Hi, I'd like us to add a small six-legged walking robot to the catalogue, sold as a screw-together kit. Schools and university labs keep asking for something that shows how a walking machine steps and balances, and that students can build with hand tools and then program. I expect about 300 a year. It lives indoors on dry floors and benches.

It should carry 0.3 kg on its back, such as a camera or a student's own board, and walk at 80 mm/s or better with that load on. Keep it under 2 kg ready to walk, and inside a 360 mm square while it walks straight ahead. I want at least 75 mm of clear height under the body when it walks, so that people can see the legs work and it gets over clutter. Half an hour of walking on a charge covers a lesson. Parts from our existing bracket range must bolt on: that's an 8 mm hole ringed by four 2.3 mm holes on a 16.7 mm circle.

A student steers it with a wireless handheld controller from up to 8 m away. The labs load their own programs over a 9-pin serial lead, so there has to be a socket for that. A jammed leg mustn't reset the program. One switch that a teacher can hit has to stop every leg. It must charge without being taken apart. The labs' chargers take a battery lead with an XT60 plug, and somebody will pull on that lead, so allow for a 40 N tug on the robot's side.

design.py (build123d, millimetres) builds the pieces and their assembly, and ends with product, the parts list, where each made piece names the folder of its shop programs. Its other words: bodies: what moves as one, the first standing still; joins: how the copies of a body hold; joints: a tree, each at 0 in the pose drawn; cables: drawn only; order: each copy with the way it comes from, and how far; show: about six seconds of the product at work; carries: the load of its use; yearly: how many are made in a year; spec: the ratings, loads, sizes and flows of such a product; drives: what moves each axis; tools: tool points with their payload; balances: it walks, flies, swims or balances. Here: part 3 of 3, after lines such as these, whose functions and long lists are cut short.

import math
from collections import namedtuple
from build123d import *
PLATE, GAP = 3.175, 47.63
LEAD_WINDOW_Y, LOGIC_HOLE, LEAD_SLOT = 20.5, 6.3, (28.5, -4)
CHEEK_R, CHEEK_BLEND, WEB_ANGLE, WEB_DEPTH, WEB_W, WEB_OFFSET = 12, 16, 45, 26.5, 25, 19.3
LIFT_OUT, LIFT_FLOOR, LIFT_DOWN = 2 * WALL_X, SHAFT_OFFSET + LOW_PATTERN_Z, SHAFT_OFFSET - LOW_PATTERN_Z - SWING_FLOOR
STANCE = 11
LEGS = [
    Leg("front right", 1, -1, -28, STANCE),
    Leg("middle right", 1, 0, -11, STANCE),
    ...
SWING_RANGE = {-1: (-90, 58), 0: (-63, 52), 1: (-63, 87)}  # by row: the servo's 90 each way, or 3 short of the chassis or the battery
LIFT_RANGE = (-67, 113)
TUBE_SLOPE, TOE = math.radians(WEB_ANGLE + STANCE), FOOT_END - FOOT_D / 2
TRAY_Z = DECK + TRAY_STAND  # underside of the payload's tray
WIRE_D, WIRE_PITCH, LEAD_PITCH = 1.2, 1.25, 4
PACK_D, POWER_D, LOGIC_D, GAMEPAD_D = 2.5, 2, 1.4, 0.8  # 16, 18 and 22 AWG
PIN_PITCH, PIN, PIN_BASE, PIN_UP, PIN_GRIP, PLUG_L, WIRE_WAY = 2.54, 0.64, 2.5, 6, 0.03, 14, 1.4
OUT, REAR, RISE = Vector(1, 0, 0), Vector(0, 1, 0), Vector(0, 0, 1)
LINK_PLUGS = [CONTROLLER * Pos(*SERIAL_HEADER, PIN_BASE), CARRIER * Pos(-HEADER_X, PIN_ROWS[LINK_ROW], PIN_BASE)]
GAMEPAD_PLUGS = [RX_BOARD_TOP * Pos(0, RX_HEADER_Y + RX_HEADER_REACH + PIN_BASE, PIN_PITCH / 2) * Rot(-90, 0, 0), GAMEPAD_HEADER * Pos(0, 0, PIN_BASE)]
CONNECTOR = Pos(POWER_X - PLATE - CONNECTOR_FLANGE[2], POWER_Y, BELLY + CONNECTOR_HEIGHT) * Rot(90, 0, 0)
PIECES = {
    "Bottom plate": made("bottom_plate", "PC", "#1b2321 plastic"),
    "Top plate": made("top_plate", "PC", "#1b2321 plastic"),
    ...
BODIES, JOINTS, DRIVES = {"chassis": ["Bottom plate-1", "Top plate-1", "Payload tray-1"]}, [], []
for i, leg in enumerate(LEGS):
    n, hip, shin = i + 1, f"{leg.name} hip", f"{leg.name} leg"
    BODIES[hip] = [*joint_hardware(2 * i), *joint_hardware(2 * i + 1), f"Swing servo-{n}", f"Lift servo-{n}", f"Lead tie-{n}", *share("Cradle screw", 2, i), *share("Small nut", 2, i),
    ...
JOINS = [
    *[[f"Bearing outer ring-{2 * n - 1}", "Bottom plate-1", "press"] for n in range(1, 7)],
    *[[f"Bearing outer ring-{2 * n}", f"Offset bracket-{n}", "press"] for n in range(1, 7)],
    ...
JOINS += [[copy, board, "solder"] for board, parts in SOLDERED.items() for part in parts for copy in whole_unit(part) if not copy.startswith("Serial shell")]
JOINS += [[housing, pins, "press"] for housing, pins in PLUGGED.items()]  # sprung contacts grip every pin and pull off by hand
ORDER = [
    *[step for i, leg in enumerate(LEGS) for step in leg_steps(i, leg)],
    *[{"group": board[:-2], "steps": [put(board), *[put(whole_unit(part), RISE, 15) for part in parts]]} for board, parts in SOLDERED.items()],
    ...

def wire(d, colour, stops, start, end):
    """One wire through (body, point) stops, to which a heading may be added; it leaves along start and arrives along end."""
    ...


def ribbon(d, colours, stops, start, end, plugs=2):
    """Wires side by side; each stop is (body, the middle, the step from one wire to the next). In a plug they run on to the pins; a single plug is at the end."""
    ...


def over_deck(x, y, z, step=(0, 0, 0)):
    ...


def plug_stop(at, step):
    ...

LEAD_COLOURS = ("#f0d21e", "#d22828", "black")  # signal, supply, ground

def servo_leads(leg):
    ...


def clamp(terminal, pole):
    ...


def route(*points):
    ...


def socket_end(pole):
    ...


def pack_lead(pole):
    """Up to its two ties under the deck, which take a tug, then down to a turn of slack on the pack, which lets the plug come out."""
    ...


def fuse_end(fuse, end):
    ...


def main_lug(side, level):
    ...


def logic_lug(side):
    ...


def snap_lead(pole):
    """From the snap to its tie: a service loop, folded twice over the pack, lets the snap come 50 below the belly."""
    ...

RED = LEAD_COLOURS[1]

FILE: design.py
CABLES = [
    *[lead for leg in LEGS for lead in servo_leads(leg)],
    *[wire(PACK_D, colour, pack_lead(pole), RISE + REAR, OUT) for colour, pole in ((RED, 1), ("black", -1))],
    wire(POWER_D, RED, [socket_end(1), *route((8, 73, -24), (23, 71, -31, OUT), (29.4, 71, -37.4, -RISE)), fuse_end(0, 1)], OUT, -OUT),
    wire(POWER_D, RED, [socket_end(1), *route((8, 80, -24), (23, 86, -31, OUT), (29.4, 86, -37.4, -RISE)), fuse_end(1, 1)], OUT, -OUT),
    wire(POWER_D, RED, [fuse_end(0, -1), *route((-17.4, 70, -37.4, RISE), (-11, 70, -31, OUT), (2, 80, -31)), main_lug(1, -1)], -OUT, REAR),
    wire(POWER_D, RED, [fuse_end(1, -1), *route((-17.4, 86, -37.4, RISE), (-11, 86, -31, OUT), (-4.5, 92.5, -30, REAR)), main_lug(-1, -1)], -OUT, REAR),
    *[wire(POWER_D, RED, [main_lug(side, 1), *route((side * 5, 60, -10), (side * 6.5, 32, -11), (side * 8.3, 21, -2), (side * 7.6, 19, 8)), clamp(1 - side, -side)], -REAR, -REAR) for side in (1, -1)],
    *[wire(POWER_D, "black", [socket_end(-1), *route((9 + 3 * side, 67 + side, -24 - side), (11 + 2 * side, 48, -17), (side * 9.5, 31, -14), (side * 11, 22, -2), (side * 11, 19, 8)), clamp(1 - side, side)], OUT, -REAR) for side in (1, -1)],
    wire(LOGIC_D, RED, [*snap_lead(-1), *route((-2, 24, -12), (-1, 70, -14), (8, 88, -19), (8, 95, -35)), logic_lug(-1)], REAR, REAR),
    wire(LOGIC_D, RED, [logic_lug(1), *route((10, 96, -35), (10, 87, -19), (1.5, 68, -14), (1.5, 32, -9), (1.2, LEAD_WINDOW_Y, -2), (1.5, 19, 8)), clamp(1, 1)], -REAR, -REAR),
    wire(LOGIC_D, "black", [*snap_lead(1), *route((0, 14, -6), (-1.2, LEAD_WINDOW_Y, -2), (-1.5, 19, 8)), clamp(1, -1)], REAR, -REAR),
    *[wire(LOGIC_D, colour, [clamp(1, pole), *route((2 * pole, 22, 12), (2 + 1.5 * pole, 32, 4), (24 + 1.5 * pole, 62, 4), (2, 88 + 1.5 * pole, 3), (-14 + 1.5 * pole, 103, 3), (-16 + 1.7 * pole, 112, 6), (-16 + 1.7 * pole, 111, 13)), clamp(3, pole)], REAR, -REAR)
      for colour, pole in ((RED, 1), ("black", -1))],
    *ribbon(WIRE_D, LEAD_COLOURS, [plug_stop(LINK_PLUGS[0], OUT * -PIN_PITCH), over_deck(-23, -41, 34, OUT * -WIRE_PITCH), over_deck(-30, -12, 35, OUT * -WIRE_PITCH),
                                  over_deck(-29, 25, 35, OUT * -WIRE_PITCH), over_deck(-23, 58, 35, OUT * -WIRE_PITCH), plug_stop(LINK_PLUGS[1], OUT * -PIN_PITCH)], RISE, -RISE),
    *ribbon(GAMEPAD_D, ("#f0d21e", "#f0d21e", "#5a3c96", "#2850b4", "#2850b4", "#5a3c96"), [
        plug_stop(GAMEPAD_PLUGS[0], OUT * PIN_PITCH), over_deck(8, -30, 4, (0.9, 0, 0)), over_deck(29, -4, 4, (0.7, -0.5, 0)), over_deck(40, 35, 5, (0.6, 0, -0.6)),  # outside the tray's post
        over_deck(40, 71, 14, (0.3, 0.5, -0.6)), over_deck(25, 80, 31, (0, 0.9, 0)), over_deck(6, 76, 42, (0, 0.9, 0)), over_deck(-9, 60, 39, (0, 1.2, 0)),
        plug_stop(GAMEPAD_PLUGS[1], REAR * PIN_PITCH)], REAR, -RISE),
]



# The planted feet follow straight lines TRACK outside their hips, so they don't scrub: the lift lets a leg out as it swings from square.
STRIDE, TRACK, STEP_LIFT, FRAMES, FRAME_TIME = 25, 58, 25, 8, 0.15
FIRST_TRIPOD = LEGS[1::2]


def lift_for(reach):
    """The lift angle that puts a foot so far from its swing axis."""
    return math.degrees(math.atan2(WEB_OFFSET, TOE) + math.acos((reach - LIFT_OUT) / math.hypot(WEB_OFFSET, TOE))) - WEB_ANGLE


def leg_pose(leg, swing, lift):
    return {f"{leg.name} swing": swing - leg.swing, f"{leg.name} lift": lift - leg.lift}


def gait(phase, step_lift=STEP_LIFT):
    """Joint values at this share of a cycle; each tripod pushes for one half of it, and returns through the air in the other."""
    pose = {}
    for leg in LEGS:
        own = (phase + (leg not in FIRST_TRIPOD) / 2 + 0.25) % 1
        behind = TRACK * math.tan(math.radians(STRIDE)) * (1 - abs(4 * own - 2))
        raised = step_lift * max(0, -math.sin(2 * math.pi * own))
        pose |= leg_pose(leg, math.degrees(math.atan2(behind, TRACK)), lift_for(math.hypot(behind, TRACK)) - raised)
    return pose


SHOW = [{"move": {f"{leg.name} lift": lift - leg.lift for leg in LEGS}, "seconds": seconds} for lift, seconds in ((STANCE, 0.4), (lift_for(TRACK), 1))]
SHOW += [{"move": {joint: value for leg in FIRST_TRIPOD for joint, value in leg_pose(leg, 0, lift_for(TRACK) - raised).items()}, "seconds": 0.3} for raised in (STEP_LIFT, 0)]
SHOW += [{"move": gait(0), "seconds": 0.3}]
SHOW += [{"move": gait(k / FRAMES), "seconds": FRAME_TIME, "steady": True} for k in range(1, 3 * FRAMES + 1)]
SHOW += [{"move": gait(0, step_lift=0), "seconds": 0.2}]
WAVE = [(-STRIDE, LIFT_RANGE[0] + 5), (SWING_RANGE[-1][0] + 10, LIFT_RANGE[0] + 5), (0, lift_for(TRACK))]
SHOW += [{"move": leg_pose(LEGS[0], swing, lift), "seconds": 0.5} for swing, lift in WAVE]

product = {
    "name": "Lynxmotion MH2 mini hexapod",
    "yearly": 300,
    "pieces": PIECES,
    "bodies": BODIES,
    "joins": JOINS,
    "joints": JOINTS,
    "drives": DRIVES,
    "tools": [{"on": "Payload tray-1", "at": [0, 0, TRAY_Z + PLATE], "payload_kg": 0.3}],
    "carries": [{"on": ["Payload tray-1"], "newtons": 3}],
    "balances": True,
    # Servo supply: 6 V from the NiMH pack, 3 A walking and 16.8 A with all twelve stalled, by 16 AWG to the 30 A connector. There it parts into
    #   the right rail VS1 and the left rail VS2, 8.4 A each at most: a 10 A fuse, a 15 A pole of the main switch, 18 AWG out and back, a 17.5 A terminal.
    #   The main switch is the stop: struck down, it cuts every drive. To charge, the pack's plug is pulled from the power panel, at the left side.
    # Logic supply: 9 V, 0.1 A from its own battery through the logic switch to the controller's VL terminal, and on to the carrier.
    #   Each board makes its own 5 V, up to 0.25 A; the adapter board makes 3.3 V, 0.03 A for the receiver. Only ground is shared with the servos.
    # Servos: each has its own H-bridge and potentiometer and no brake. Its three-wire lead takes ground, 6 V (0.8 A swing, 2 A lift at stall)
    #   and the pulse from one header of the controller: channels 0 to 5 on one side, 16 to 21 on the other.
    # Signals: the gamepad, which is held in the hand and not drawn, sends to the receiver; six wires from the adapter board to the carrier's gamepad port;
    #   a three-wire serial lead from the carrier to the controller.
    "cables": CABLES,
    "order": ORDER,
    "show": SHOW,
    "spec": {
        "grams": 1870,
        "volts": 6,
        "loads": [*[{"joint": drive["joint"], "newton_metres": drive["peak"]} for drive in DRIVES[2:4]],  # a middle leg's servos at stall
                  {"on": "Battery connector-1", "newtons": 40, "way": -OUT, "at": CONNECTOR.position}],  # pulling the pack's plug
    },
}
